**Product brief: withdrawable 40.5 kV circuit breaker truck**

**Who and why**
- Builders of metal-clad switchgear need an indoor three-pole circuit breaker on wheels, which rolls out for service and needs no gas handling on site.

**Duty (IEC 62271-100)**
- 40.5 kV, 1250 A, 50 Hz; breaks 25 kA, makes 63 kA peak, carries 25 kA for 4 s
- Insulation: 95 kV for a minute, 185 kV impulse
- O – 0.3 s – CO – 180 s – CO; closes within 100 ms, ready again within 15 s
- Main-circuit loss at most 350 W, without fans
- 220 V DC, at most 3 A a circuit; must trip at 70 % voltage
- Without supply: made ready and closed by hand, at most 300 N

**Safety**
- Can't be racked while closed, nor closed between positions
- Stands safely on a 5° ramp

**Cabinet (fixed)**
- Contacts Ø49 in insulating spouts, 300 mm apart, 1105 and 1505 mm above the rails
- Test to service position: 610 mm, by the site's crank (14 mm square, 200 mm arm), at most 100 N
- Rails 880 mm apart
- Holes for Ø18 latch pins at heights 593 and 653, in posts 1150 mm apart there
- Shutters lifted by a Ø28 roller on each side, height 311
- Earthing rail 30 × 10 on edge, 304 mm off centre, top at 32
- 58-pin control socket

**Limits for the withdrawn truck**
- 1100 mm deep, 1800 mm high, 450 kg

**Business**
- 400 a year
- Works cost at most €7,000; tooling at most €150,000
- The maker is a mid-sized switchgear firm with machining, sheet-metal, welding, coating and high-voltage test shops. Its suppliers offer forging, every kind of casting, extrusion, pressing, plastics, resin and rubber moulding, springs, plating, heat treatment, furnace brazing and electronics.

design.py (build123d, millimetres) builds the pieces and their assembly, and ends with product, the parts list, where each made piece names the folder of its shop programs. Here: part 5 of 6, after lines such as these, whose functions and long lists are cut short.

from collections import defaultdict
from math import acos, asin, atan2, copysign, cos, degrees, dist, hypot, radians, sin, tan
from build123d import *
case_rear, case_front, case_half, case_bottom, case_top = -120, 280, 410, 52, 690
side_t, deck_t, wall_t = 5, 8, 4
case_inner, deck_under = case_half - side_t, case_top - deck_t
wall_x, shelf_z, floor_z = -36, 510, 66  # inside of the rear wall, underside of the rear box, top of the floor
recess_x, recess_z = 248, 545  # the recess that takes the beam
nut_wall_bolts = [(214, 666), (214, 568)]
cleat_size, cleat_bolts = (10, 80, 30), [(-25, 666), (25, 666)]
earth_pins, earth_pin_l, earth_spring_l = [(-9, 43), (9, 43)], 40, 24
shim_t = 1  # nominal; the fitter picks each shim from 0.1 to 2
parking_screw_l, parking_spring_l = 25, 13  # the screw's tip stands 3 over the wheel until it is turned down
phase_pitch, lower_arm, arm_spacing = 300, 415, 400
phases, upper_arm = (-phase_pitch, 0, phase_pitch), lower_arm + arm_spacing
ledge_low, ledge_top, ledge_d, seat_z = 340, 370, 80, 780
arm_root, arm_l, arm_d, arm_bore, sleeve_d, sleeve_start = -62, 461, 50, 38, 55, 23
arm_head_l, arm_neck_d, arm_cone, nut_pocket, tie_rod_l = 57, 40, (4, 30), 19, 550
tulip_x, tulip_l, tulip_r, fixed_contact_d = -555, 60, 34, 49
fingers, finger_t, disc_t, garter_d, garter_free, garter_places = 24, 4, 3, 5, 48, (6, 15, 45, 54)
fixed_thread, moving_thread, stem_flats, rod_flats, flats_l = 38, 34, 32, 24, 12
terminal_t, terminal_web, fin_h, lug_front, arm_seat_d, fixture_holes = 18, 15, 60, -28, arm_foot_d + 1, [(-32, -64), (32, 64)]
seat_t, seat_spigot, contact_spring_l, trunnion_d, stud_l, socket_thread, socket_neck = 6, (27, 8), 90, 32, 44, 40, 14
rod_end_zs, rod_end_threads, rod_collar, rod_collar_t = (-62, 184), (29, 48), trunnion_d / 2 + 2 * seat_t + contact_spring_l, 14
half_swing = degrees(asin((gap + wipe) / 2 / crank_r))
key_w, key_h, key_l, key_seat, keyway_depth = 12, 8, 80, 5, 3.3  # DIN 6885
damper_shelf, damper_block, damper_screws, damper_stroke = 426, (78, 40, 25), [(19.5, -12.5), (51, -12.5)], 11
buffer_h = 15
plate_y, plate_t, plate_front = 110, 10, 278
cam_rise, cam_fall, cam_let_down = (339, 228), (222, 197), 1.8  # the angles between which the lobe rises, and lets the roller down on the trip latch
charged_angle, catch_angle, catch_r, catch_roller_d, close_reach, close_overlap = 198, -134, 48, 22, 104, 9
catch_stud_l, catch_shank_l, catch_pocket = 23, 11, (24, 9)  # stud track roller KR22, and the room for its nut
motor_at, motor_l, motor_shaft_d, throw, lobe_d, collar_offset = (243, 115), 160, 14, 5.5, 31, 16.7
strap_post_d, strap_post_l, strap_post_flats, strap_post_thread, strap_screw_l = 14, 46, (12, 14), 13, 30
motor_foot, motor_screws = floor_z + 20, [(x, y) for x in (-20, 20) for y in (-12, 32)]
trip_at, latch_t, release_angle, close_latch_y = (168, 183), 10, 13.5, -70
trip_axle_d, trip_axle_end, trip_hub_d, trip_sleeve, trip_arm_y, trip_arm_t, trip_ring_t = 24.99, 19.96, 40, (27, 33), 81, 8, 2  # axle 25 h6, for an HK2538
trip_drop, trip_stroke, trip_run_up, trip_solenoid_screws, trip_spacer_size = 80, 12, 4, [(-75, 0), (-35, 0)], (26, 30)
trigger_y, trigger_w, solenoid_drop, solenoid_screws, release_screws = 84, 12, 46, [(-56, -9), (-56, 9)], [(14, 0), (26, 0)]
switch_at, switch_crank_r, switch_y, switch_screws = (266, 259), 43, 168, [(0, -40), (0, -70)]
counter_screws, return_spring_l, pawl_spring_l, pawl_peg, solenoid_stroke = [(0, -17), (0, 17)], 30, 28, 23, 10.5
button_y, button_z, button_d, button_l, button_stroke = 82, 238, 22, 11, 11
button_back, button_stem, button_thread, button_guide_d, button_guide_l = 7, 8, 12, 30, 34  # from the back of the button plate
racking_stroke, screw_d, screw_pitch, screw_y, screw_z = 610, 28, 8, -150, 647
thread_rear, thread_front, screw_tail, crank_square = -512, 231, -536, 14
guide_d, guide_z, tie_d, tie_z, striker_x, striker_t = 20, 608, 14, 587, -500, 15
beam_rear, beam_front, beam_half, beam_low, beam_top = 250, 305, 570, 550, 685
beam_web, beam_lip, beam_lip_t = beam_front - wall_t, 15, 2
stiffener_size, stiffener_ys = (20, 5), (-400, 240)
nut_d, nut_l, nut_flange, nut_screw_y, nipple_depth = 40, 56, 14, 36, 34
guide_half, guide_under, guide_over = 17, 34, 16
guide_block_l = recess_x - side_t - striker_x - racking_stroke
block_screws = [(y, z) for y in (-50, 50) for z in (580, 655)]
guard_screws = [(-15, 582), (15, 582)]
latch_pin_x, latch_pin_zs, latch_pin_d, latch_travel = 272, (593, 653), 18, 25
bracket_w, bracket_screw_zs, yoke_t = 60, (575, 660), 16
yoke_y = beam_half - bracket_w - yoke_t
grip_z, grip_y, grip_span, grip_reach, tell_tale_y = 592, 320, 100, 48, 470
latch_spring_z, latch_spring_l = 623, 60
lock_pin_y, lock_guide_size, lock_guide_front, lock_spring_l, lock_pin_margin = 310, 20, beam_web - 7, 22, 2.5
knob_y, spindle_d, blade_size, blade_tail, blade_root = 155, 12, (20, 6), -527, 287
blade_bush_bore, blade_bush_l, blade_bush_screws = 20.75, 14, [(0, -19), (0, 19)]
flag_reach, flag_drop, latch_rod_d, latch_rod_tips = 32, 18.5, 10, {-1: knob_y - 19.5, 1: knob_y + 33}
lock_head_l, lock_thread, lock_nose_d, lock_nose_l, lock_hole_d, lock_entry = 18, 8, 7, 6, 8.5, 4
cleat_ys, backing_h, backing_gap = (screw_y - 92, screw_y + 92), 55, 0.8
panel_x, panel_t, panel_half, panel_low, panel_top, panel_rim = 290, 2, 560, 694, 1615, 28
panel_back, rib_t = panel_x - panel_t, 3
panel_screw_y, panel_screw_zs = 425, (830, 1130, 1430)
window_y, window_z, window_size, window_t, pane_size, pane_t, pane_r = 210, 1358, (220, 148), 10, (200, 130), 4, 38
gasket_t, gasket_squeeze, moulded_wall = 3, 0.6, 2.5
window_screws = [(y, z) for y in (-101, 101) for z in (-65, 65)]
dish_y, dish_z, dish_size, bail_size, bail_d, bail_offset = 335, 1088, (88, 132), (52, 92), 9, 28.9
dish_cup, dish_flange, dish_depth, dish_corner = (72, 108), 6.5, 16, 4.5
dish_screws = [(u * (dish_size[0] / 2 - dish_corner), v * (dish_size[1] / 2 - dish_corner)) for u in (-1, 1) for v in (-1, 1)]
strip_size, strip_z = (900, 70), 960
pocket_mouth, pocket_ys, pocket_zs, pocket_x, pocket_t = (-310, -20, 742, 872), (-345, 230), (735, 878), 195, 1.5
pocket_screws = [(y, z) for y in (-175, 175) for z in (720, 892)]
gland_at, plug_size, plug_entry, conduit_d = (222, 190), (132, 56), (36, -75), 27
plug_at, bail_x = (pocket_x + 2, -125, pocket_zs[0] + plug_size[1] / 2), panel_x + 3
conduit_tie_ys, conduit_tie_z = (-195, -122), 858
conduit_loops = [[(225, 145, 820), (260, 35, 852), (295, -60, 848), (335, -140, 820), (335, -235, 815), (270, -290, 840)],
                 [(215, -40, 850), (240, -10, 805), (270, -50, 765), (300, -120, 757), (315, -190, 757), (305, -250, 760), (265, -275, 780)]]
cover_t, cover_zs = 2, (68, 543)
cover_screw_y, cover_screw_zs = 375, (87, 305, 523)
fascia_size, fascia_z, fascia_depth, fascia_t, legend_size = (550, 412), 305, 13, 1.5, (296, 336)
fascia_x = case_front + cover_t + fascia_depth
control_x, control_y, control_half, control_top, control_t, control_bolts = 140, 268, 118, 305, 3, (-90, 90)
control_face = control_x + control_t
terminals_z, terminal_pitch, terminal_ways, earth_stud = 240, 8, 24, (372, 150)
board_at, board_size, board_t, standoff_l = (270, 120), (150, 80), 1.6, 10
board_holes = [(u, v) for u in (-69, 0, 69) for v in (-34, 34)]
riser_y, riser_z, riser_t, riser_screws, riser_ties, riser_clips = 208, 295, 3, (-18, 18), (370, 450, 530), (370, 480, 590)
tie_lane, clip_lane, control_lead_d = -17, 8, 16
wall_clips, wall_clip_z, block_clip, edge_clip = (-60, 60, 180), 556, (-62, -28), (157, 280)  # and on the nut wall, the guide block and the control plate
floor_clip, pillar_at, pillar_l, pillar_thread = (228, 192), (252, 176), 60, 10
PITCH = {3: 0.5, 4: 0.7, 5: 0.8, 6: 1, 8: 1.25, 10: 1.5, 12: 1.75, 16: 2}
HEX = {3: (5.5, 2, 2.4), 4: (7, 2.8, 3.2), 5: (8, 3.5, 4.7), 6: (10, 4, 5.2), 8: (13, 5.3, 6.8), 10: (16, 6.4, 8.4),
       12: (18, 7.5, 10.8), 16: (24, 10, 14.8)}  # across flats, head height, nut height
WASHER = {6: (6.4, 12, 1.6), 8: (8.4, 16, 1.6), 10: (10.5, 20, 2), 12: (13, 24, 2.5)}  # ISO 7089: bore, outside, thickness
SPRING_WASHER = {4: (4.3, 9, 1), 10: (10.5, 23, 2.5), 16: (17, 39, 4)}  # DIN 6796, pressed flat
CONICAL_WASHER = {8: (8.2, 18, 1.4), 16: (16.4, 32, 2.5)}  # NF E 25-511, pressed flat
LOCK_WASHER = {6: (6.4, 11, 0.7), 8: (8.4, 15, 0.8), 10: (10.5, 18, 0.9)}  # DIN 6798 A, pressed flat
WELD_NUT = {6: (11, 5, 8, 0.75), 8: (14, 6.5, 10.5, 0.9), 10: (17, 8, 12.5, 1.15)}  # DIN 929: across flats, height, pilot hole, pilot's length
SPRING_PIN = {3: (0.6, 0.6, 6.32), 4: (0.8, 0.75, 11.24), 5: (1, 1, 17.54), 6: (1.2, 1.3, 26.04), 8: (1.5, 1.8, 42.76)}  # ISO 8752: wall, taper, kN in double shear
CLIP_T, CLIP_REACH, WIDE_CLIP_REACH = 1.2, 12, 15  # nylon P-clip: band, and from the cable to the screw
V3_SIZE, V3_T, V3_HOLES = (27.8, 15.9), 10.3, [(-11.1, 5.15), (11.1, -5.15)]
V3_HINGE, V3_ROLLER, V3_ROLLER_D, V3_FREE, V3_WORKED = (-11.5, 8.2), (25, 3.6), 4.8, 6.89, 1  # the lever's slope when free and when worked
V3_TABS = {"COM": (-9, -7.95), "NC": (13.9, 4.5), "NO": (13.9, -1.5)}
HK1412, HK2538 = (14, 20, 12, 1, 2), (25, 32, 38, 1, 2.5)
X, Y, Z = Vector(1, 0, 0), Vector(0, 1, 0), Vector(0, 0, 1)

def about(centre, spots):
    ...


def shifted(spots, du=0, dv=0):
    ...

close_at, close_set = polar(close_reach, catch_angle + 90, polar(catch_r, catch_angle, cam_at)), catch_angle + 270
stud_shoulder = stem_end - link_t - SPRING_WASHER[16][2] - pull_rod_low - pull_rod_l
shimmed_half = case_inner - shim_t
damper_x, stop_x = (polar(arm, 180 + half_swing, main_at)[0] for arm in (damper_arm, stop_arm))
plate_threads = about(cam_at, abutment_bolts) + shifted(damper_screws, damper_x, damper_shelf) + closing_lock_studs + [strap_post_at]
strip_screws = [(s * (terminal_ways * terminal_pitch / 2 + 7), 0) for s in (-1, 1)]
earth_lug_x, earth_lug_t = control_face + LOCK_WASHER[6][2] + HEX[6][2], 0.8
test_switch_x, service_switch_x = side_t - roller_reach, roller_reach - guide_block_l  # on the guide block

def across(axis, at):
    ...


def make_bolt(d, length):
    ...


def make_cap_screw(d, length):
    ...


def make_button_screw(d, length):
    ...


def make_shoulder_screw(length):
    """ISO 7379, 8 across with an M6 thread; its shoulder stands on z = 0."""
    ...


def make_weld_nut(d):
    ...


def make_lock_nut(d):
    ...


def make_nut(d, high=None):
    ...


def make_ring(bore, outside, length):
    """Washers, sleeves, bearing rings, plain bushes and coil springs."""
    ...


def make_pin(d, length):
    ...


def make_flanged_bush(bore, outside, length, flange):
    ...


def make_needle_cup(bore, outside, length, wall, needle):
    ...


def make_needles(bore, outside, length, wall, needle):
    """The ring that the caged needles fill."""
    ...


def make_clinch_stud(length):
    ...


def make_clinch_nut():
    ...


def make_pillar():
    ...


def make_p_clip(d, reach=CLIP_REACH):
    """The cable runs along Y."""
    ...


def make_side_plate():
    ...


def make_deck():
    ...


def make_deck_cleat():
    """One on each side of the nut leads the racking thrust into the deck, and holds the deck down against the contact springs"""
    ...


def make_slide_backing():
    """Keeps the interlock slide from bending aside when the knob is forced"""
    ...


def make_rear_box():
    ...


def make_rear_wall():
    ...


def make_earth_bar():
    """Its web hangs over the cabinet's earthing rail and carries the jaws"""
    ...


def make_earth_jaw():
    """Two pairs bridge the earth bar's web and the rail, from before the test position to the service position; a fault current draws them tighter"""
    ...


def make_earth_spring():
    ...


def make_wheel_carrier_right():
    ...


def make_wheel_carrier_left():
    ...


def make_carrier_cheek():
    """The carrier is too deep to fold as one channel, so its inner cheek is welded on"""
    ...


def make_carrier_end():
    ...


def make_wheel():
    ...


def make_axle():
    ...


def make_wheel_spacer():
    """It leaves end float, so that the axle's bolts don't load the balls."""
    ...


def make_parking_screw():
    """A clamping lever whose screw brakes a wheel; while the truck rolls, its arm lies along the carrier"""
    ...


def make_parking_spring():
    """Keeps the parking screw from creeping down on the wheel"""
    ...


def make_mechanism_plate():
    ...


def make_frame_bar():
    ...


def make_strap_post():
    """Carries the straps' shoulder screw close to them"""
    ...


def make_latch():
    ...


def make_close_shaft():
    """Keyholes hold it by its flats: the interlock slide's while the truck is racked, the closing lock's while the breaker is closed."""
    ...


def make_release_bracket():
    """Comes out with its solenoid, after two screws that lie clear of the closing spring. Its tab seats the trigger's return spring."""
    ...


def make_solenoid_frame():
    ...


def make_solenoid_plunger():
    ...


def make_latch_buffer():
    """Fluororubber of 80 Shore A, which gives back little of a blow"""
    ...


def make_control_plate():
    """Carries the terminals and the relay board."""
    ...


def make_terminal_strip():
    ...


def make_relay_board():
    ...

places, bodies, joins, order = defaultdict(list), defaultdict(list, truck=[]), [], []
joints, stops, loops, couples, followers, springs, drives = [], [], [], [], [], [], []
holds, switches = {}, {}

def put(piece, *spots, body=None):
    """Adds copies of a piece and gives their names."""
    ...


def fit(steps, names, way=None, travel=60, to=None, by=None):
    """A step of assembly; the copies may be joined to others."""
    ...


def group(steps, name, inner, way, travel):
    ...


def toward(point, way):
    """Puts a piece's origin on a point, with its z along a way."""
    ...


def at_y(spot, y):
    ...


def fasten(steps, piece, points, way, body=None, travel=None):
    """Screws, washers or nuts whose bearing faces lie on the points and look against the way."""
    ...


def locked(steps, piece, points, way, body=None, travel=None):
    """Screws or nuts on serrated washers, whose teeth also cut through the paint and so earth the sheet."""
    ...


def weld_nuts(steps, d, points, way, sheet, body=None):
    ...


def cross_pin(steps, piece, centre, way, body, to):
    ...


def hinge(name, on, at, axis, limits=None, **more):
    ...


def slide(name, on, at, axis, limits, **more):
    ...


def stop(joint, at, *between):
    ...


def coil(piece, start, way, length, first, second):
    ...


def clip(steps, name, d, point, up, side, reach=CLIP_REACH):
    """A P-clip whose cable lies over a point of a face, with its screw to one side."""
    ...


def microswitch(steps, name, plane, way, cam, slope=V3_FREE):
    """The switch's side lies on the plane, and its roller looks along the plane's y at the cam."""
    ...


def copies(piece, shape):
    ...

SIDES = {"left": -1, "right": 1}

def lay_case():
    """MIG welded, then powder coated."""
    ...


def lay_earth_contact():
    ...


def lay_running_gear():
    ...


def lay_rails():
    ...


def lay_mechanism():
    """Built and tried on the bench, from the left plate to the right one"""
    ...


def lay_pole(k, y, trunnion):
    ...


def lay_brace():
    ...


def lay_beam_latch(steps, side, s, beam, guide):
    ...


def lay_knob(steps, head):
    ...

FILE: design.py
def lay_racking():
    wall, x = [], recess_x - side_t
    nut_wall = fit(wall, put("Nut wall", Pos()))
    for s in SIDES.values():
        weld_nuts(wall, 10, [at_y(spot, s * (shimmed_half - side_t)) for spot in nut_wall_bolts], Y * -s, nut_wall)
    fit(wall, put("Blade bush", Pos(recess_x, knob_y, screw_z)), X, 20)
    fasten(wall, "Cap screw M4x20", [(recess_x + blade_bush_l, *spot) for spot in shifted(blade_bush_screws, knob_y, screw_z)], X)
    fit(wall, put("Nut shim", toward((x, screw_y, screw_z), X)), -X, 20)
    nut = fit(wall, put("Racking nut", toward((x - shim_t, screw_y, screw_z), X)), -X, 20)
    fasten(wall, "Grease nipple", [(x - shim_t - nipple_depth, screw_y + nut_d / 2, screw_z)], Y)
    guide = fit(wall, put("Guide block", Pos(x, screw_y, guide_z)), -X, 20)
    fit(wall, put("Guide bush", toward((x - guide_block_l + 1, screw_y, guide_z), X)), -X, 30, guide, "press")
    fit(wall, put("Guide bush", toward((x - 1, screw_y, guide_z), -X)), X, 35, guide, "press")
    fasten(wall, "Earthing brush", [(x - guide_block_l / 2, screw_y - guide_half, guide_z)], -Y)
    under = Plane((x + test_switch_x, screw_y, guide_z - guide_under), x_dir=Y, z_dir=-Z)
    beside = Plane((x + service_switch_x, screw_y + guide_half, guide_z), x_dir=-Z, z_dir=Y)
    for name, side, cam, slope in (("test", under, "Bearing block-1", V3_WORKED), ("service", beside, "Striker-1", V3_FREE)):
        microswitch(wall, name, side, -X, [cam], slope)
        fasten(wall, "Cap screw M3x16", map(side.offset(V3_T).from_local_coords, V3_HOLES), side.z_dir)
    clip(wall, "block", 5, (x + block_clip[0], screw_y + guide_half, guide_z + block_clip[1]), Y, Z)
    for k, y in enumerate(wall_clips, 1):
        clip(wall, f"wall {k}", 5, (x, y, wall_clip_z), -X, Z)
    locked(wall, "Cap screw M8x20", [(recess_x, screw_y + s * nut_screw_y, z) for s in (-1, 1) for z in (screw_z, guide_z)], X)
    group(order, "nut wall", wall, X, 180)
    for s in SIDES.values():
        fit(order, put("Wall shim", Pos(0, s * (case_inner - shim_t / 2), 0)), X)
        locked(order, "Bolt M10x20", [at_y(spot, s * case_half) for spot in nut_wall_bolts], Y * s)
    locked(order, "Bolt M10x16", [(recess_x, *spot) for y in cleat_ys for spot in shifted(cleat_bolts, y)], X)

    steps, body, axis = [], "racking", lambda x: (x, screw_y, screw_z)
    slide(body, "truck", (x, screw_y, guide_z), X, [0, racking_stroke])  # in use the beam stands latched in the cabinet, and the truck moves
    beam = fit(steps, put("Beam", Pos(), body=body))
    fit(steps, put("Spring tab", *[Pos(latch_pin_x, s * (yoke_y - latch_spring_l - wall_t / 2), latch_spring_z) for s in (-1, 1)], body=body), -X, 60, beam, "weld")
    for z, way in ((beam_low - beam_lip_t, -Z), (beam_top, Z)):
        fit(steps, put("Beam lip", Pos(beam_front, 0, z), body=body), way, 10, beam, "weld")
    head = Vector(latch_pin_x, knob_y - blade_size[0] / 2, screw_z)
    seat = head - Y * (lock_head_l + latch_spring_l)
    fit(steps, put("Spring tab", Pos(seat - Y * wall_t / 2), Pos(latch_pin_x, latch_rod_tips[1] + 15, latch_spring_z), body=body), -X, 60, beam, "weld")
    posts = fit(steps, put("Lock pin guide", *[Pos(lock_guide_front, s * lock_pin_y, grip_z) for s in (-1, 1)], body=body), -X, 60, beam, "weld")
    fit(steps, put("Beam stiffener", Pos(beam_rear, 0, beam_low + wall_t), Pos(beam_rear, 0, beam_top - wall_t - stiffener_size[1]), body=body), -X, 30, beam, "weld")
    drive = []
    block = fit(drive, put("Bearing block", Pos(0, screw_y, 0), body=body))
    fit(drive, put("Bush 20", toward(axis(beam_web - 11), -X), body=body), X, 30, block, "press")
    for floor, way in ((recess_x + 14, -X), (beam_web - 10, X)):
        spot = toward(axis(floor), way)
        fit(drive, put("Thrust bearing seat", spot, body=body) + put("Thrust bearing washer", spot, body="crank"), way, 30)
    screw = fit(drive, put("Lead screw", toward(axis(thread_rear), X), body="crank"), -X, 100)
    collar = fasten(drive, "Screw collar", [axis(beam_web)], X, "crank", 40)
    cross_pin(drive, "Spring pin 6x30", axis(beam_web + 9), Z, "crank", collar)
    for piece, z in (("Guide rod", guide_z), ("Striker rod", tie_z)):
        fasten(drive, piece, [(recess_x, screw_y, z)], -X, body)
    group(steps, "screw", drive, -X, 100)
    locked(steps, "Button screw M8x16", [(beam_front, *spot) for spot in shifted(block_screws, screw_y)], X, body)
    for (side, s), post in zip(SIDES.items(), posts):
        lay_beam_latch(steps, side, s, beam, [post])
    fit(steps, put("Crank guard", Pos(beam_front, screw_y, 0), body=body), X, 40)
    fasten(steps, "Cap screw M6x25", [(beam_front + 10, *spot) for spot in shifted(guard_screws, screw_y)], X, body)
    hinge("crank", body, axis(beam_web - 25), -X, [0, 360 * racking_stroke / screw_pitch], after={"knob": 90})
    couples.append({"follows": body, "drive": "crank", "ratio": screw_pitch / 360, "between": [nut[0], screw[0]], "left": True})
    fit(steps, coil("Latch spring", seat, Y, latch_spring_l, body, "lock bar"), -X, 50)
    lay_knob(steps, head)

    order.extend([{"group": "beam", "steps": steps}, {"put": ["@beam"], "from": X, "travel": recess_x - screw_tail + 40}])
    fasten(order, "Striker shim", [(striker_x + shim_t, screw_y, guide_z)], -X, body, 50)
    striker = fit(order, put("Striker", Pos(striker_x, screw_y, guide_z), body=body), -X, 50)
    fasten(order, "Lock nut M12", [(striker_x - striker_t, screw_y, guide_z)], -X, body, 30)
    stop(body, 0, block, nut_wall)
    stop(body, racking_stroke, striker, guide)


def lay_controls():
    steps, board = [], control_x + standoff_l
    plate = fit(steps, put("Control plate", Pos()))
    # Standoffs, studs and nuts are clinched: the sheet flows into their undercuts as they are pressed in
    fit(steps, put("Standoff M3x10", *[toward((control_x, *spot), X) for spot in about(board_at, board_holes)]), -X, 15, plate, "press")
    fit(steps, put("Terminal strip", Pos(control_face, control_y, terminals_z)), X, 30)
    fasten(steps, "Cap screw M4x12", [(control_face + 8, *spot) for spot in shifted(strip_screws, control_y, terminals_z)], X)
    fit(steps, put("Earth stud M6x20", toward((control_x, *earth_stud), X)), -X, 25, plate, "press")
    locked(steps, "Nut M6", [(control_face, *earth_stud)], X)
    fit(steps, put("Clinch nut M6", *[toward((control_x, riser_y + y, riser_z), -X) for y in riser_screws]), -X, 10, plate, "press")
    clip(steps, "edge", 5, (control_face, *edge_clip), X, Y)
    fasten(steps, "Pillar", [(control_face, *pillar_at)], X)
    fasten(steps, "Button screw M4x8", [(control_x, *pillar_at)], -X)
    clip(steps, "pillar", 8, (control_face + pillar_l, pillar_at[0], pillar_at[1] - CLIP_REACH), X, Z)
    group(order, "control plate", steps, X, 160)
    locked(order, "Cap screw M6x16", [(control_x + 20, control_y + y, floor_z + control_t) for y in control_bolts], Z)
    fit(order, put("Relay board", across("X", board).location * Pos(*board_at)), X, 140)
    fasten(order, "Cap screw M3x6", [(board + board_t, *spot) for spot in about(board_at, board_holes)], X)
    fasten(order, "Nut M6", [(earth_lug_x + earth_lug_t, *earth_stud)], X)


def lay_cable_riser():
    clip(order, "floor", 8, (*floor_clip, floor_z), Z, X)
    order.append({"put": put("Cable riser", Pos(0, riser_y, 0)), "path": [X * 50, Y * 90, X * 110]})
    locked(order, "Cap screw M6x12", [(control_face + riser_t, riser_y + y, riser_z) for y in riser_screws], X, travel=150)
    locked(order, "Cap screw M6x10", [(control_face + 20, riser_y + y, deck_under - riser_t) for y in riser_screws], -Z)
    for k, z in enumerate(riser_clips, 1):
        clip(order, f"riser {k}", control_lead_d, (control_face + riser_t, riser_y + clip_lane, z), X, Y, WIDE_CLIP_REACH)
    for k, z in enumerate(riser_ties, 1):
        holds[f"tie {k}"] = {"tie": "Cable riser-1", "at": (control_face + riser_t + 3.5, riser_y + tie_lane, z), "along": Z}


def lay_panel():
    steps, pocket = [], []
    panel = fit(steps, put("Front panel", Pos(panel_x, 0, 0)))
    tray = fit(pocket, put("Plug pocket", Pos()))
    for s, y in zip((-1, 1), pocket_ys):
        fit(pocket, put("Pocket end", Pos(0, y - s * 4, 0)), Y * s, 20, tray, "weld")
    fit(pocket, put("Stud M6x10", *[toward((panel_back - pocket_t, *spot), X) for spot in pocket_screws]), -X, 15, tray, "press")
    fasten(order, "Conduit gland", [(*gland_at, case_top)], Z)
    group(order, "plug pocket", pocket, X, 120)
    fit(steps, put("Instruction strip", Pos(panel_x, 0, strip_z)), X, 20, panel, "glue")
    for side, s in SIDES.items():
        body, dish, window = side + " handle", [], []
        fit(steps, put("Pane gasket", Pos(panel_x, s * window_y, window_z)), X, 20, panel, "glue")
        fit(steps, put("Pane", Pos(panel_x + gasket_t - gasket_squeeze, s * window_y, window_z)), X, 20)
        frame = fit(window, put("Window frame", Pos(panel_x, s * window_y, window_z)))
        fit(window, put("Insert M4x6", *[toward((panel_x, *spot), -X) for spot in shifted(window_screws, s * window_y, window_z)]), -X, 10, frame, "press")  # melted in
        group(steps, side + " window", window, X, 20)
        fasten(steps, "Button screw M4x8", [(panel_back, *spot) for spot in shifted(window_screws, s * window_y, window_z)], -X)
        pivot = Vector(bail_x, s * (dish_y + bail_offset), dish_z)
        cup = fit(dish, put("Handle dish", Pos(panel_x, s * dish_y, dish_z) * Rot(90 + 90 * s, 0, 0)))
        fit(dish, put("Bail", Pos(pivot) * Rot(0, 0, -90 * (s > 0)), body=body), X, 30)
        for way in (Z, -Z):
            cross_pin(dish, "Spring pin 3x24", pivot + way * (dish_size[1] / 2 - 12), way, None, cup)
        group(steps, body, dish, X, 30)
        fasten(steps, "Cap screw M4x12", [(panel_back, *spot) for spot in shifted(dish_screws, s * dish_y, dish_z)], -X)
        fasten(steps, "Dome nut M4", [(panel_x + dish_flange, *spot) for spot in shifted(dish_screws, s * dish_y, dish_z)], X)
        hinge(body, "truck", pivot, Z, [0, 90], holds_by="hand")
    group(order, "panel", steps, X, 100)
    spots = [(s * panel_screw_y, z) for s in (-1, 1) for z in panel_screw_zs]
    locked(order, "Bolt M8x14", [(panel_back - rib_t, *spot) for spot in spots], -X)
    locked(order, "Dome nut M8", [(panel_x, *spot) for spot in spots], X)
    locked(order, "Dome nut M6", [(panel_x, *spot) for spot in pocket_screws], X)
    plug = put("Control plug", Pos(plug_at))
    order.append({"put": plug, "path": [Z * 15, X * 120]})
    joins.append([plug[0], tray[0], "rests"])

    steps = []
    cover = fit(steps, put("Cover", Pos(case_front, 0, 0)))
    fascia = fit(steps, put("Fascia", Pos(fascia_x, 0, fascia_z)), X, 20, cover, "weld")
    fit(steps, put("Legend plate", Pos(fascia_x, 0, fascia_z)), X, 20, fascia, "glue")
    group(order, "cover", steps, X, 60)
    locked(order, "Button screw M6x12", [(case_front + cover_t, s * cover_screw_y, z) for s in (-1, 1) for z in cover_screw_zs], X)


lay_case()
lay_earth_contact()
lay_running_gear()
lay_controls()
crank_pins = lay_mechanism()
for number, phase in enumerate(phases, 1):
    lay_pole(number, phase, crank_pins[phase])
lay_cable_riser()
lay_rails()
lay_brace()
lay_racking()
lay_panel()


# What each piece is made of, or bought as

S235, S355, C45, CRMO, CASE, FREE = "mild steel S235", "structural steel S355", "steel C45", "alloy steel 42CrMo4", "case-hardening steel 16MnCr5", "free-cutting steel 11SMnPb30"
GREY, ZINC, YELLOW, BLACK, GROUND = "#d0d4d6 paint", "zinc steel", "#a9a260 zinc steel", "blackened steel", "ground steel"
RESIN, CAP_RED, SLEEVE = "#7a2119 plastic", "#74302e plastic", "#452624 plastic"

MADE = [
    (S235, GREY, "Side plate, Deck, Deck cleat, Slide backing, Rear box, Rear wall, Nut wall, Cover post left, Cover post right, Wheel carrier left, Wheel carrier right, Carrier cheek, Carrier end, "
                 "Rail angle left, Rail angle right, Shutter rail left, Shutter rail right, Rail ramp, Rail prop, Beam, Beam lip, Beam stiffener, End bracket, Spring tab, Lock pin guide, Panel rib left, Panel rib right"),
    ("steel DC01", GREY, "Front panel, Plug pocket, Pocket end, Cover, Fascia"),
    (S235, ZINC, "Rail spacer, Lifting keeper, Mechanism plate, Frame bar, Motor bar, Damper block, Release bracket, Trip bracket, Trip spacer, Button plate, Control plate, "
                 "Cable riser, Switch jaw, Switch crank, Switch post, Link clamp, Spring guide, Interlock slide, Slide shoe, Latch yoke, Latch bar, Latch rod left, Latch rod right"),
    ("steel DC01", ZINC, "Wall shim, Housing shim, Nut shim"),
    (S355, ZINC, "Lever hub, Output hub, Crank cheek, Output cheek, Paddle, Spring rod, Abutment, Charging lever, Pawl carrier, Backstop arm"),
    ("wear steel 450 HB", ZINC, "Rocker, Switch arm, Closing lock"),
    (FREE, ZINC, "Wheel spacer, Lifting collar, Bearing housing, Cam roller spacer, Latch roller spacer, Lever spacer, Spring cup, Pawl collar, Trip rod, Close rod, "
                 "Screw collar, Slide stud, Slide washer, Tell-tale, Shutter roller"),
    (C45, ZINC, "Main shaft, Axle, Roller pin, Rod stud, Rod socket, Rod end, Spring crank, Closing seat, Trigger, Latch pin, Latch lock pin, Strap post"),
    (CASE, GROUND, "Trip shaft, Close shaft"),
    (C45, BLACK, "Lead screw"),
    (C45, YELLOW, "Interlock blade"),
    (C45, "chrome", "Guide rod"),
    (S235, YELLOW, "Striker rod, Striker, Knob spindle, Knob flag"),
    (S235, "chrome", "Beam handle, Crank guard"),
    ("cast steel", "chrome", "Bail"),
    (CRMO, BLACK, "Camshaft, Trunnion, Crank pin, Spring seat, Trunnion washer, Pawl, Pawl pin, Latch, Trip lever, Ratchet wheel, Eccentric, Lock bar"),
    (CASE, BLACK, "Cam, Cam roller pin, Latch roller pin, Lock bar head"),
    ("cast iron", "black paint", "Wheel"),
    ("bronze CuSn12", "bronze", "Racking nut, Eccentric strap"),
    ("brass C360", "brass", "Pole insert, Cap insert, Button guide, Blade bush"),
    ("aluminium 6061-T6", "aluminium", "Guide block, Bearing block"),
    ("aluminium 6061-T6", "black anodised aluminium", "Knob bush"),
    ("aluminium 5052-H32", "aluminium", "Legend plate"),
    ("aluminium 5052-H32", "black anodised aluminium", "Instruction strip"),
    ("aluminium A356", "silver", "Upper terminal, Lower terminal"),
    ("laminated busbar copper", "silver", "Flexible link"),
    ("copper ETP", "silver", "Contact arm, Arm head, Finger, Earth bar, Earth jaw"),
    ("copper OFHC", "copper", "Fixed stem, Moving stem, Vapour shield"),
    ("copper-chromium contact", "copper", "Contact, Mirrored contact"),
    ("nickel alloy Kovar", "nickel", "Upper lid, Lower lid"),
    ("stainless steel 304L", "stainless steel", "End shield, Bellows shield, Bellows, Guide ring, Support disc"),
    ("ceramic Al2O3", "white plastic", "Ceramic"),
    ("spring steel", BLACK, "Contact spring, Opening spring, Closing spring, Pawl spring, Close return spring, Trip return spring, Button spring, Latch spring, Lock pin spring"),
    ("stainless steel 304", "stainless steel", "Earth spring"),
    ("cast epoxy", RESIN, "Pole housing, Pull rod"),
    ("SMC", CAP_RED, "Pole cap, Shroud"),
    ("silicone HTV", SLEEVE, "Arm sleeve"),
    ("silicone HTV", "grey rubber", "Interrupter jacket"),
    ("GPO-3 laminate", "#9a2c18 plastic", "Brace, Strut"),
    ("pultruded GRP", "#9a2c18 plastic", "Strut dowel, Rod core"),
    ("PPS-GF40", "#4a3b2c plastic", "Stem guide"),
    ("rubber PU", "#c98a2b rubber", "Rod cushion"),
    ("acetal (POM)", "white plastic", "Position drum, Limit cam"),
    ("acetal (POM)", "red plastic", "Charge drum"),
    ("acetal (POM)", "black plastic", "Knob, Button"),
    ("ABS", "#2c2e33 plastic", "Window frame"),
    ("PA6-GF30", "#2c2e33 plastic", "Handle dish"),
    ("PC", "clear", "Pane"),
    ("rubber EPDM", "black rubber", "Pane gasket"),
    ("rubber FKM", "black rubber", "Latch buffer"),
    ("FR4", "green plastic", "Relay board"),
]

# Screws by kind: their standards
STANDARDS = {"Bolt": "ISO4017", "Cap screw": "ISO4762", "Button screw": "ISO7380", "Nut": "ISO4032", "Lock nut": "ISO7040", "Dome nut": "DIN1587",
             "Washer": "ISO7089", "Set screw": "ISO4026", "Clinch nut": "CLINCH", "E-clip": "DIN6799", "Insert": "INSERT", "Standoff": "STANDOFF", "Earth stud": "STUD", "Stud": "STUD"}


def thread(d, start, end, male=False, pitch=None):
    start, end = ((0, 0, p) if isinstance(p, (int, float)) else p for p in (start, end))
    return {"male": male, "d": d, "pitch": pitch or PITCH[d], "from": start, "to": end}


def unit(name, finish, grams, material="steel", **more):
    return {"bought": name, "finish": finish, "grams": grams, "material": material} | more


def dowel(d, length):
    return unit(f"hardened dowel pin {d} m6 x {length}, steel, ISO 8734", GROUND, round(0.00617 * d * d * length, 1), "hardened steel, 60 HRC")


def spring_pin(d, length):
    wall, _, shear = SPRING_PIN[d]
    return unit(f"slotted spring pin ISO 8752 {d} x {length}, heavy duty, {shear} kN", BLACK, round(0.0235 * (d - wall) * wall * length, 1), "spring steel")


MOTOR = "worm gearbox motor 220 V DC 110 W, 75 rpm, 8 N m, with hand crank input"
SOLENOID = f"release solenoid 220 V DC 330 W short duty, conical plunger, spring return, stroke {solenoid_stroke}"
TRIP_SOLENOID = f"release solenoid 220 V DC 440 W short duty, 56 x 52 x 70, conical plunger 20, spring return, stroke {trip_stroke}"
DAMPER = "industrial shock absorber M20 x 1.5, stroke 12.5, 41 N m"
AUXILIARY = "rotary auxiliary switch, spring return, 10 contacts, 220 V DC 10 A"
THRUST = "axial ball bearing DIN 711 51104"
NEEDLES = "needle roller bearing DIN 618 HK1412"
TRIP_NEEDLES = "needle roller bearing DIN 618 HK2538"
BACKSTOP = "one-way sprag clutch ball bearing CSK35, 35 x 72 x 17, 175 N m, 350 peak"
MICROSWITCH = "lever microswitch V3 for DC, wide gap with magnetic blow-out, roller lever 25 mm, 5 A 250 V DC"
COUNTER = "mechanical stroke counter, five digits, lever with spring return, 35 degrees a count"

pieces = {name: {"folder": name.lower().replace(" ", "_").replace("-", "_"), "material": material, "finish": finish}
          for material, finish, names in MADE for name in names.split(", ")}
pieces |= {name: {"bought": f"{STANDARDS[name.rpartition(' ')[0]]} {name.split()[-1]}"} for name in places if name.rpartition(" ")[0] in STANDARDS and name not in pieces}
pieces |= {name: piece | {"finish": ZINC} for name, piece in pieces.items() if name.startswith(("Cap screw", "Button screw"))}
pieces |= {name: piece | {"finish": "chrome"} for name, piece in pieces.items() if name.startswith("Dome nut")}
pieces |= {f"Bearing {size} {ring}": {"bought": f"BEARING {size}"} for size in (6204, 6006) for ring in ("inner", "outer")}
pieces |= {f"P-clip {d}": unit(f"nylon P-clip {d} mm, 10 wide, M4, black", "black plastic", 0.7, "PA6", flexible=True) for d in (5, 6, 7, 8, control_lead_d)}
pieces |= {name: spring_pin(*map(int, name.split()[-1].split("x"))) for name in places if name.startswith("Spring pin")}
pieces |= {name: dowel(*map(int, name.split()[-1].split("x"))) for name in places if name.startswith("Dowel")}
pieces |= {f"Weld nut M{d}": unit(f"hexagon weld nut DIN 929 M{d}, plain", "steel", grams) for d, grams in ((6, 3), (8, 6), (10, 10))}
pieces |= {f"{kind} M{d}": unit(f"{name} M{d}, {bore} x {outside} x {t}", ZINC, round(0.006 * (outside ** 2 - bore ** 2) * t, 1), "spring steel")
           for kind, name, sizes in (("Lock washer", "serrated lock washer DIN 6798 A", LOCK_WASHER), ("Conical washer", "conical contact washer NF E 25-511", CONICAL_WASHER),
                                     ("Spring washer", "conical spring washer DIN 6796", SPRING_WASHER))
           for d, (bore, outside, t) in sizes.items()}
pieces |= {
    "Microswitch body": unit(MICROSWITCH, "black plastic", 6.1, "PBT"),
    "Microswitch lever": unit(MICROSWITCH, "stainless steel", 0.84, "stainless steel 304"),
    "Thin nut M16": {"bought": "ISO4035 M16"},
    "Pillar": unit(f"hexagon standoff M4 x {pillar_l}, female-female, 7 across flats, brass", "brass", 20, "brass"),
    "Tie rod": {"bought": f"ROD M16x{tie_rod_l}", "material": "steel, class 8.8"},
    "Striker shim": unit("shim ring 12 x 18 x 1, steel, DIN 988", "steel", 1.1),
    "Key": unit(f"parallel key DIN6885 A {key_w} x {key_h} x {key_l}, steel C45", "steel", 58, C45),
    "Shoulder screw": unit(f"shoulder screw 8 x {strap_screw_l}, M6, ISO 7379, 12.9", BLACK, 19),
    "Jaw screw": unit(f"shoulder screw 8 x {earth_pin_l}, M6, ISO 7379, stainless", "stainless steel", 22, "stainless steel 304"),
    "Trip thrust ring": unit(f"support ring 25 x 36 x {trip_ring_t}, hardened steel, DIN 988", "steel", 8.3),
    "Earthing brush": unit("sprung copper-graphite earthing brush 5 mm, in a brass holder M8 x 1", "brass", 11, "brass"),
    "Large washer M10": unit("large washer ISO 7093 M10, 10.5 x 30 x 2.5", ZINC, 12),
    "Large washer M12": unit("large washer ISO 7093 M12, 13 x 37 x 3", ZINC, 22),
    "Thin nut M20": unit("lock nut M20 x 1.5, 24 across flats", ZINC, 9),
    "Thin nut M30": unit("lock nut M30 x 1.5, 36 across flats", ZINC, 20),
    "Nylon screw": unit("countersunk polyamide screw M6 x 16", CAP_RED, 0.6, "PA6"),
    "Circlip 25": unit("shaft circlip DIN 471 25 x 1.2, groove 23.9 x 1.3", BLACK, 1.9, "spring steel", flexible=True),
    "Bush 40": unit("flanged composite bush 40 x 44 x 26, flange 53", "tin-plated steel", 62),
    "Bush 25": unit("flanged composite bush 25 x 28 x 11.5, flange 35", "tin-plated steel", 15),
    "Lever bush": unit("flanged composite bush 25 x 28 x 21.5, flange 35", "tin-plated steel", 24),
    "Bush 14": unit("flanged composite bush 14 x 16 x 12, flange 22", "tin-plated steel", 6),
    "Bush 18": unit("wrapped composite bush 18 x 20 x 10", "tin-plated steel", 4.3),
    "Bush 12": unit("wrapped composite bush 12 x 14 x 10", "tin-plated steel", 3),
    "Bush 20": unit("wrapped composite bush 20 x 23 x 10", "tin-plated steel", 7),
    "Guide bush": unit("wrapped composite bush 20 x 23 x 25", "tin-plated steel", 18),
    "Thrust bearing seat": unit(THRUST, GROUND, 14),
    "Thrust bearing washer": unit(THRUST, GROUND, 25),
    "Needle bearing cup": unit(NEEDLES, GROUND, 6),
    "Needle bearing needles": unit(NEEDLES, GROUND, 4.5),
    "Trip bearing cup": unit(TRIP_NEEDLES, GROUND, 30),
    "Trip bearing needles": unit(TRIP_NEEDLES, GROUND, 34),
    "Backstop inner": unit(BACKSTOP, GROUND, 90),
    "Backstop outer": unit(BACKSTOP, GROUND, 210),
    "Grease nipple": unit("cone grease nipple DIN 71412 A M6", ZINC, 3),
    "Parking screw": unit(f"adjustable clamping lever with screw M10 x {parking_screw_l}, arm 70", "black paint", 130),
    "Parking spring": unit("compression spring, wire 1.5, outside 16, free length 20, 5.5 N/mm", BLACK, 3.2, "spring steel"),
    "Cam roller": unit("yoke track roller bearing 17 x 40 x 21", GROUND, 150),
    "Latch roller": unit("yoke track roller bearing RNA2200-2RS, 14 x 30 x 13.8", GROUND, 52),
    "Catch roller": unit("stud track roller bearing KR22, 22 x 12, stud 10 x 23, M10 x 1", GROUND, 45),
    "Catch nut": unit("hexagon nut M10 x 1, ISO 8673", ZINC, 10),
    "Motor case": unit(MOTOR, "black paint", 2600),
    "Motor shaft": unit(MOTOR, GROUND, 170),
    "Motor crank stub": unit(MOTOR, BLACK, 40),
    "Solenoid frame": unit(SOLENOID, ZINC, 520),
    "Solenoid plunger": unit(SOLENOID, GROUND, 58),
    "Trip solenoid frame": unit(TRIP_SOLENOID, ZINC, 1050),
    "Trip solenoid plunger": unit(TRIP_SOLENOID, GROUND, 133),
    "Damper body": unit(DAMPER, BLACK, 133),
    "Damper rod": unit(DAMPER, "chrome", 16),

    "Rubber stop": unit(f"rubber buffer 30 x {buffer_h} with M8 stud, polyurethane 92 Shore A bonded between steel plates, 5 kN/mm", "black rubber", 44, "rubber PU"),
    "Auxiliary switch body": unit(AUXILIARY, "dark grey plastic", 260, "PBT-GF30 V0"),
    "Auxiliary switch shaft": unit(AUXILIARY, ZINC, 95),
    "Counter": unit(COUNTER, "black plastic", 45, "ABS V0"),
    "Counter lever": unit(COUNTER, ZINC, 3.5),
    "Garter spring": unit(f"garter spring, hard non-magnetic wire 1, coil {garter_d}, free ring {garter_free}, fitted on {2 * tulip_r}", "stainless steel", 12, "stainless steel 316"),
    "Control plug": unit("58-pin control plug with hood, 250 V 16 A", "#9aa39a plastic", 480, "PC V0"),
    "Conduit gland": unit("conduit gland M32 x 1.5", "black plastic", 30, "PA6"),
    "Terminal strip": unit("push-in feed-through terminal strip, 24 ways at 8, 2.5 mm2, 500 V 20 A", "grey plastic", 220, "PA6 V0"),
}

THREADS = {
    **{f"Thin nut M{d}": [thread(d, 0, 6, pitch=1.5)] for d in (20, 30)},
    **{f"Weld nut M{d}": [thread(d, -length, high)] for d, (_, high, _, length) in WELD_NUT.items()},
    "Button guide": [thread(button_guide_d, wall_t - 3, button_back - button_stroke - 4, True, 1.5)],
    "Pillar": [thread(4, 0, pillar_thread), thread(4, pillar_l, pillar_l - pillar_thread)],
    "Nylon screw": [thread(6, -3, -16, True)],
    "Catch roller": [thread(10, -catch_shank_l, -catch_stud_l, True, 1)],
    "Catch nut": [thread(10, 0, HEX[10][2], pitch=1)],
    "Motor case": [thread(6, (x, y, motor_foot - motor_at[1]), (x, y, motor_foot - motor_at[1] + 12)) for x, y in motor_screws],
    "Solenoid frame": [thread(4, (x, y, 0), (x, y, 9)) for x, y in solenoid_screws],
    "Trip solenoid frame": [thread(4, (x, y, 0), (x, y, 9)) for x, y in trip_solenoid_screws],
    "Damper body": [thread(20, -3, -71, True, 1.5)],
    "Damper block": [thread(20, 0, -damper_block[2], pitch=1.5), thread(8, (stop_x - damper_x, 0, 0), (stop_x - damper_x, 0, -damper_block[2]))],
    **{screw: [thread(6, 0, -11, True)] for screw in ("Shoulder screw", "Jaw screw")},
    "Earthing brush": [thread(8, 0, -5, True, 1)],
    "Guide block": [thread(8, (-guide_block_l / 2, -guide_half, 0), (-guide_block_l / 2, 5.5 - guide_half, 0), pitch=1)],
    "Grease nipple": [thread(6, 0, -5.5, True)],
    "Parking screw": [thread(10, 0, -parking_screw_l, True)],
    "Rubber stop": [thread(8, 0, -20, True)],
    "Conduit gland": [thread(32, 0, -12, True, 1.5)],
    "Roller pin": [thread(10, -3, -16, True)],
    "Upper terminal": [thread(16, (arm_root, 0, upper_arm - seat_z), (lug_front, 0, upper_arm - seat_z))],
    "Lower terminal": [thread(16, (arm_root, 0, lower_arm - ledge_top), (lug_front, 0, lower_arm - ledge_top))],
    "Deck": [thread(32, (*gland_at, deck_t), (*gland_at, 0), pitch=1.5)],
    "Mechanism plate": [thread(10, at_y(spot, -plate_t / 2), at_y(spot, plate_t / 2)) for spot in plate_threads],
    "Slide stud": [thread(10, 0, -plate_t, True)],
    "Strap post": [thread(10, -3, -plate_t, True)],
    "Moving stem": [thread(16, 0, moving_thread)],
    "Rod stud": [thread(16, stud_shoulder + 5, stud_shoulder + stud_l, True)],
    "Rod socket": [thread(16, -socket_neck, socket_thread - socket_neck)],
    "Rod end": [thread(16, end, end - copysign(length, end), True) for end, length in zip(rod_end_zs, rod_end_threads)],
    "Lock bar": [thread(6, lock_thread - 2, 0, True)],
    "Lock bar head": [thread(6, lock_head_l, lock_head_l - lock_thread - 2)],
    **{rod: [thread(5, button_back - button_stem + 1.6, button_back - button_stem + button_thread, True)] for rod in ("Trip rod", "Close rod")},
    "Button": [thread(5, -button_stem, button_thread + 2 - button_stem)],
    "Latch yoke": [thread(12, (latch_pin_x, -yoke_t / 2, z), (latch_pin_x, yoke_t / 2, z)) for z in latch_pin_zs],
    "Latch pin": [thread(12, -3.5, -yoke_t, True)],
    "Bearing block": [thread(d, (recess_x, 0, z), (recess_x + 24, 0, z)) for d, z in ((12, guide_z), (10, tie_z))],
    "Guide rod": [thread(12, -3.5, -20, True), thread(12, recess_x - striker_x - shim_t + 3.5, recess_x - screw_tail, True)],
    "Striker rod": [thread(10, -3, -20, True)],
    "Knob bush": [thread(20, -3, -10, True, 1.5)],
}
for threaded, threads in THREADS.items():
    pieces[threaded]["threads"] = threads


# Drive: the closing spring works from 1635 to 4520 N and stores 185 J, of which the contact and opening springs take 93 at the cam's crest.
# With 14 N m of stiff grease on the camshaft and 10 on the main shaft, 30 J are left at the worst point of the wipe; with 20 N m and a spring 7 % weak, 13 J.
# Charging needs 109 N m at most, which is 1760 N on a pawl and 31 MPa on its pin. By hand it takes nine strokes of the charging lever, with 230 N on a bar at 500.
# The pawls let go 14 degrees past dead centre, where the spring gives 27 N m against 14 of friction; it has 35 on the closing latch.
# The contacts touch about 40 ms after the latch lets go, at 1.1 m/s. The trip latch, sprung with 35 N, drops in behind the roller; its buffer keeps it from bouncing out.
# The cam lets the roller down on it with 5.4 kN at most, of the 8 that the roller bears at rest; closed, the shaft rests on it with 4100 N.
# The latch lets go with about 38 N at the solenoid, which gives 140 N at 220 V and 69 at 154 V, or 55 with a hot coil.
# The trunnions take the rods along with 13 kN through their cushions, which is 51 MPa in a rod's core if it carries all.
# The contacts open freely over 10 of their 20, at about 1.4 m/s; over the rest the two dampers can take 72 J, and have 47 to take.
# The buffers can take 9 J more before the cam roller has closed its 3 mm to the cam. Each outer lever's key carries 400 N m, at 98 MPa.
# Each contact is pressed with 2600 N by its spring and 250 N by the air on its bellows.
# Each garter spring pulls 62 N over the fixed contact, so that a finger presses with 35 N at its mouth and 27 at its heel.
# Main path: 1.5 A/mm2 in the arms, 1.2 in the stems and 2.5 in the flexible link; about 56 microohm a pole, or 265 W in all.
# A fault of 63 kA peak pushes 2650 N a metre across the phases: 4 MPa in a pole's foot, and 400 N m at the root of an arm, or 540 as it rings.
# Its tie rod is tightened to 65 kN (165 N m), so that the arm's foot begins to lift at 770 N m.
# The crank is rated 25 N m, which pushes 9.8 kN at most; the beam yields at 10.8.
# With the beam home the truck tips forward at 11 degrees, back at 17 and sideways at 30. The beam is run out in the cabinet only; outside, that would leave 8.5 forward.
# Bushes, cam, pawls and racking screw are greased; the backstop keeps its own grease, and is fitted to run free in the charging direction. Screws with neither a lock washer nor a lock nut go in with threadlocker, except near plastics.

# Supplies, all 220 V DC through the control plug, each behind its miniature breaker in the cabinet: motor 0.8 A, closing solenoid 1.5 A and trip solenoid 2 A, each for under 0.1 s.
# Earth: the case by its earth jaws and by the plug's PE on a stud of its own; panel, pocket, cover and rails by the serrated washers under their screws;
# the beam by a brush on its guide rod. The earth bar lies on bare, greased steel. Each of the four jaws presses the rail with 170 N, and takes 20 A/mm2 of a 25 kA fault.
# The signal contacts (test and service position, spring charged, auxiliary switch) carry 1 A at most. Pin n lands on terminal n.
# Charging: MOTOR+, motor switch, RUN, motor. Once the spring is past dead centre and the motor idles, the switch changes over to CHARGED.
# Closing: CLOSE+, anti-pumping relay, READY, ready switch, PERMIT, interlock switch, ARMED, auxiliary break contact, CLOSE_COIL, solenoid.
# The interlock switch is shut only while the knob is locked, which it can be in the test and the service position alone.
# A closed breaker's auxiliary make contact picks the relay up over PUMP, and it holds itself while the command lasts.
# Tripping: TRIP+, auxiliary make contact, TRIP_COIL, solenoid.
BOARD_PLUGS = {
    "J1": ["MOTOR-", "MOTOR+", "CHARGED", "CLOSE-", "CLOSE+", "TRIP+", "TRIP-"],
    "J2": ["RUN", "MOTOR+", "CHARGED", "READY", "ARMED"],
    "J3": ["CLOSE+", "PUMP", "ARMED", "CLOSE_COIL", "TRIP+", "TRIP_COIL"],
    "J4": ["MOTOR-", "RUN", "CLOSE-", "CLOSE_COIL", "TRIP-", "TRIP_COIL"],
}
SIGNALS = [f"{kind}{k}{end}" for k in (1, 2, 3) for kind in ("NO", "NC") for end in "AB"]
TERMINALS = dict(enumerate(["POSITION", "TEST", "SERVICE", *BOARD_PLUGS["J1"], *SIGNALS], 1)) | {terminal_ways: "PE"}
WIRE, EARTH_WIRE = "1 mm2 black", "2.5 mm2 green-yellow"


def amps(net):
    return 2 if net.startswith("TRIP") else 1.5 if net.startswith(("CLOSE", "READY", "PERMIT", "ARMED")) else 1


def terminals(first, last, out=-Z):
    spot = lambda k: Vector(control_face + 11, control_y + terminal_pitch * (k - (terminal_ways + 1) / 2), terminals_z) + out * 16
    return {"on": "Terminal strip-1", "by": "ferrule", "at": spot((first + last) / 2), "out": out, "row": Y,
            "pins": {str(k): spot(k) for k in TERMINALS if first <= k <= last}}


def wafers(first, count):
    """Screws in the back of the auxiliary switch; each wafer has a make contact over a break contact."""
    pins = {str(k + 1): Vector(switch_at[0] - 20, switch_y + 12 + 15 * (first + k // 4), switch_at[1] + 15 - 10 * (k % 4)) for k in range(count)}
    return {"on": "Auxiliary switch body-1", "by": "ferrule", "at": sum(pins.values(), Vector()) / count, "out": -X, "row": Y, "pins": pins}


def spades(name, *tabs):
    case, side = switches[name]
    pins = {tab: side.from_local_coords((*V3_TABS[tab], V3_T / 2)) for tab in tabs}
    return {"on": case, "by": "spade 4.8", "at": sum(pins.values(), Vector()) / len(tabs), "out": -side.y_dir if "COM" in tabs else side.x_dir, "pins": pins}


def leads(copy, at, out, row):
    return {"on": copy, "by": "lead", "at": at, "out": out, "row": row, "pitch": 4}


def board_plug(ref):
    return {"board": "Relay board-1", "ref": ref}


def held(*names):
    return {name: holds[name] for name in names}


harnesses = [{
    "name": "Control lead", "after": "Control plug-1",
    # In use the ties are cut, and the plug leaves the pocket for the cabinet's socket
    "ends": {"plug": {"on": "Plug pocket-1", "drawn": "Control plug-1", "by": "heavy-duty 58", "amps": 16, "at": Vector(plug_at) + plug_entry, "out": -Y},
             "strip": terminals(1, terminal_ways, Z)},
    "holds": {"gland": {"by": "Conduit gland-1", "at": (*gland_at, case_top + 14), "along": Z}} | held("riser 1", "riser 2", "riser 3")
    | {f"pocket {k}": {"tie": "Plug pocket-1", "at": (pocket_x + conduit_d / 2, y, conduit_tie_z), "along": Y} for k, y in enumerate(conduit_tie_ys, 1)},
    "runs": [{"via": ["gland", 750, *conduit_loops[0], "pocket 1", 74, "pocket 2", 582, *conduit_loops[1], "plug"], "cover": "conduit 20"},
             {"via": ["gland", 147, "riser 3", 111, "riser 2", 111, "riser 1", 130, "strip"], "cover": "ties"}],
    "wires": [[net, f"plug.{k}", f"strip.{k}", EARTH_WIRE if net == "PE" else WIRE, amps(net)] for k, net in TERMINALS.items()],
}, {
    "name": "Earth lead", "after": "Relay board-1",
    "ends": {"strip": terminals(terminal_ways, terminal_ways), "stud": {"on": "Earth stud M6x20-1", "by": "ring M6", "at": (earth_lug_x, *earth_stud), "out": Z, "row": X}},
    "runs": [["strip", 63, "stud"]],
    "wires": [["PE", f"strip.{terminal_ways}", "stud.1", EARTH_WIRE]],
}, {
    "name": "Board feed", "after": "Cable riser-1",
    "ends": {"strip": terminals(4, 10), "board": board_plug("J1")},
    "runs": [{"via": ["strip", 95, "board"], "cover": "ties"}],
    "wires": [[net, f"strip.{k + 3}", f"board.{k}", WIRE, amps(net)] for k, net in enumerate(BOARD_PLUGS["J1"], 1)],
}, {
    "name": "Signal loom", "after": "Cable riser-1",
    "ends": {"strip": terminals(11, 22), "switch": wafers(2, len(SIGNALS))},
    "runs": [{"via": ["strip", 150, "switch"], "cover": "ties"}],
    "wires": [[net, f"strip.{k + 10}", f"switch.{k}", WIRE, 1] for k, net in enumerate(SIGNALS, 1)],
}, {
    "name": "Auxiliary lead", "after": "Cable riser-1",
    "ends": {"board": board_plug("J3"), "switch": wafers(0, len(BOARD_PLUGS["J3"]))},
    "holds": held("pillar"),
    "runs": [{"via": ["board", 85, "pillar", 145, "switch"], "cover": "ties"}],
    "wires": [[net, f"board.{k}", f"switch.{k}", WIRE, amps(net)] for k, net in enumerate(BOARD_PLUGS["J3"], 1)],
}, {
    "name": "Limit lead", "after": "Cable riser-1",
    "ends": {"board": board_plug("J2"), "motor in": spades("motor", "COM"), "motor out": spades("motor", "NC", "NO"),
             "ready in": spades("ready", "COM"), "ready out": spades("ready", "NO"), "interlock in": spades("interlock", "COM"), "interlock out": spades("interlock", "NO")},
    "holds": held("fork", "limit"),
    "runs": [{"via": ["board", 145, (205, 165, 125), "fork", 150, (122, 134, 138), "limit"], "cover": "ties"},
             ["fork", 120, "interlock in"], ["fork", 95, (152, 127, 148), "interlock out"],
             ["limit", 112, "motor in"], ["limit", 77, "motor out"], ["limit", 112, "ready in"], ["limit", 77, "ready out"]],
    "wires": [[net, f"board.{k}", end, WIRE, amps(net)] for k, (net, end) in
              enumerate(zip(BOARD_PLUGS["J2"], ("motor out.NC", "motor in.COM", "motor out.NO", "ready in.COM", "interlock out.NO")), 1)]
             + [["PERMIT", "ready out.NO", "interlock in.COM", WIRE, amps("PERMIT")]],
}, {
    "name": "Mechanism loom", "after": "Cable riser-1",
    "ends": {"board": board_plug("J4"), "motor": leads("Motor case-1", (motor_at[0] - motor_l, 25, motor_at[1]), -X, Z),
             "close": leads("Solenoid frame-1", (close_at[0] - 50, -trigger_y, close_at[1] - solenoid_drop - 21), -Z, X),
             "trip": leads("Trip solenoid frame-1", (trip_at[0] - 60, trip_arm_y, trip_at[1] - trip_drop + 28), Z, X)},
    "holds": held("floor", "corner", "trunk", "release") | {"window": {"at": (45, 95, 130), "along": Y}},
    "runs": [{"via": ["board", 90, "floor", 108, "corner", 86, "trunk", 90, (70, 127, 112), "window", 255, (45, -60, 110), "release"], "cover": "ties"},
             ["window", 95, "motor"], ["window", 115, (75, 68, 155), "trip"], ["release", 80, "close"]],
    "wires": [[net, f"board.{k}", end, WIRE, amps(net)] for k, (net, end) in
              enumerate(zip(BOARD_PLUGS["J4"], ("motor.2", "motor.1", "close.2", "close.1", "trip.2", "trip.1")), 1)],
}, {
    "name": "Position lead", "after": "@nut wall",
    "ends": {"strip": terminals(1, 3), "test in": spades("test", "COM"), "test out": spades("test", "NO"),
             "service in": spades("service", "COM"), "service out": spades("service", "NO")},
    "holds": held("edge", "tie 1", "tie 2", "tie 3", "wall 1", "wall 2", "wall 3", "block"),
    "runs": [{"via": ["strip", 150, (160, 160, 190), "edge", 102, "tie 1", 81, "tie 2", 81, "tie 3", 120, "wall 3", 121, "wall 2", 121, "wall 1",
                      110, "block"], "cover": "ties"},
             ["wall 1", 120, "test in"], ["wall 1", 70, "test out"], ["block", 60, "service in"], ["block", 65, "service out"]],
    "wires": [["POSITION", "strip.1", "test in.COM", WIRE, 1], ["POSITION", "test in.COM", "service in.COM", WIRE, 1],
              ["TEST", "strip.2", "test out.NO", WIRE, 1], ["SERVICE", "strip.3", "service out.NO", WIRE, 1]],
}]

LATCHED = {"main shaft": 2 * half_swing + 0.05}
show = [
    {"move": {"left latch": latch_travel, "right latch": latch_travel, "left handle": 90}, "seconds": 0.3},
    {"move": {"left latch": 0, "right latch": 0}, "seconds": 0.2},
    {"move": {"knob": 90}, "seconds": 0.4},
    {"move": {"crank": 360 * racking_stroke / screw_pitch, "roll": -racking_stroke}, "seconds": 2.4},
    {"move": {"knob": 0}, "seconds": 0.4},
    {"move": {"motor": 360 * 13, "camshaft": charged_angle - 0.5}, "seconds": 1.2, "steady": True},
    {"move": {"close plunger": solenoid_stroke}, "seconds": 0.2},
    {"move": {"camshaft": 540 - cam_fall[1] - 4}, "seconds": 0.6, "steady": True},
    {"move": LATCHED, "seconds": 0.001},
    {"move": LATCHED | {"camshaft": 360, "close plunger": 0}, "seconds": 0.4},
    {"move": LATCHED | {"trip plunger": trip_stroke}, "seconds": 0.2},
    {"move": {"main shaft": 0}, "seconds": 0.3},
    {"move": {"trip plunger": 0}, "seconds": 0.1},
]


if __name__ == "__main__":
    assembly = Compound(children=[
        *copies("Rear wall", make_rear_wall()),  # Rear wall
        *copies("Weld nut M6", make_weld_nut(6)),  # Weld nut M6
        *copies("Rear box", make_rear_box()),  # Rear box
        *copies("Deck", make_deck()),  # Deck
        *copies("Deck cleat", make_deck_cleat()),  # Deck cleat
        *copies("Slide backing", make_slide_backing()),  # Slide backing
        *copies("Side plate", make_side_plate()),  # Side plate
        *copies("Weld nut M10", make_weld_nut(10)),  # Weld nut M10
        *copies("Weld nut M8", make_weld_nut(8)),  # Weld nut M8
        *copies("Earth bar", make_earth_bar()),  # Earth bar
        *copies("Earth jaw", make_earth_jaw()),  # Earth jaw
        *copies("Earth spring", make_earth_spring()),  # Earth spring
        *copies("Jaw screw", make_shoulder_screw(earth_pin_l)),  # Jaw screw
        *copies("Lock nut M6", make_lock_nut(6)),  # Lock nut M6
        *copies("Spring washer M10", make_ring(*SPRING_WASHER[10])),  # Spring washer M10
        *copies("Bolt M10x16", make_bolt(10, 16)),  # Bolt M10x16
        *copies("Wheel carrier left", make_wheel_carrier_left()),  # Wheel carrier left
        *copies("Carrier cheek", make_carrier_cheek()),  # Carrier cheek
        *copies("Carrier end", make_carrier_end()),  # Carrier end
        *copies("Wheel", make_wheel()),  # Wheel
        *copies("Bearing 6204 inner", make_ring(20, 28.6, 14)),  # Bearing 6204 inner
        *copies("Bearing 6204 outer", make_ring(28.8, 47, 14)),  # Bearing 6204 outer
        *copies("Axle", make_axle()),  # Axle
        *copies("Wheel spacer", make_wheel_spacer()),  # Wheel spacer
        *copies("Parking spring", make_parking_spring()),  # Parking spring
        *copies("Parking screw", make_parking_screw()),  # Parking screw
        *copies("Washer M10", make_ring(*WASHER[10])),  # Washer M10
        *copies("Bolt M10x20", make_bolt(10, 20)),  # Bolt M10x20
        *copies("Cap screw M10x20", make_cap_screw(10, 20)),  # Cap screw M10x20
        *copies("Bolt M10x25", make_bolt(10, 25)),  # Bolt M10x25
        *copies("Wheel carrier right", make_wheel_carrier_right()),  # Wheel carrier right
        *copies("Control plate", make_control_plate()),  # Control plate
        *copies("Standoff M3x10", make_ring(3, 4.2, standoff_l)),  # Standoff M3x10
        *copies("Terminal strip", make_terminal_strip()),  # Terminal strip
        *copies("Cap screw M4x12", make_cap_screw(4, 12)),  # Cap screw M4x12
        *copies("Earth stud M6x20", make_clinch_stud(20)),  # Earth stud M6x20
        *copies("Lock washer M6", make_ring(*LOCK_WASHER[6])),  # Lock washer M6
        *copies("Nut M6", make_nut(6)),  # Nut M6
        *copies("Clinch nut M6", make_clinch_nut()),  # Clinch nut M6
        *copies("P-clip 5", make_p_clip(5)),  # P-clip 5
        *copies("Button screw M4x8", make_button_screw(4, 8)),  # Button screw M4x8
        *copies("Pillar", make_pillar()),  # Pillar
        *copies("P-clip 8", make_p_clip(8)),  # P-clip 8
        *copies("Cap screw M6x16", make_cap_screw(6, 16)),  # Cap screw M6x16
        *copies("Relay board", make_relay_board()),  # Relay board
        *copies("Cap screw M3x6", make_cap_screw(3, 6)),  # Cap screw M3x6
        *copies("Mechanism plate", make_mechanism_plate()),  # Mechanism plate
        *copies("Bush 40", make_flanged_bush(40, 44, 26, 53)),  # Bush 40
        *copies("Bush 25", make_flanged_bush(25, 28, 11.5, 35)),  # Bush 25
        *copies("Bush 14", make_flanged_bush(14, 16, 12, 22)),  # Bush 14
        *copies("Needle bearing cup", make_needle_cup(*HK1412)),  # Needle bearing cup
        *copies("Needle bearing needles", make_needles(*HK1412)),  # Needle bearing needles
        *copies("Strap post", make_strap_post()),  # Strap post
        *copies("Shoulder screw", make_shoulder_screw(strap_screw_l)),  # Shoulder screw
        *copies("P-clip 6", make_p_clip(6)),  # P-clip 6
        *copies("Dowel 8x40", make_pin(8, 40)),  # Dowel 8x40
        *copies("Dowel 8x45", make_pin(8, 45)),  # Dowel 8x45
        *copies("Latch buffer", make_latch_buffer()),  # Latch buffer
        *copies("Release bracket", make_release_bracket()),  # Release bracket
        *copies("Cap screw M4x6", make_cap_screw(4, 6)),  # Cap screw M4x6
        *copies("Solenoid frame", make_solenoid_frame()),  # Solenoid frame
        *copies("Solenoid plunger", make_solenoid_plunger()),  # Solenoid plunger
        *copies("Cap screw M4x20", make_cap_screw(4, 20)),  # Cap screw M4x20
        *copies("Cap screw M4x10", make_cap_screw(4, 10)),  # Cap screw M4x10
        *copies("Cap screw M4x16", make_cap_screw(4, 16)),  # Cap screw M4x16
        *copies("Frame bar", make_frame_bar()),  # Frame bar
        *copies("Close shaft", make_close_shaft()),  # Close shaft
        *copies("Latch", make_latch()),  # Latch
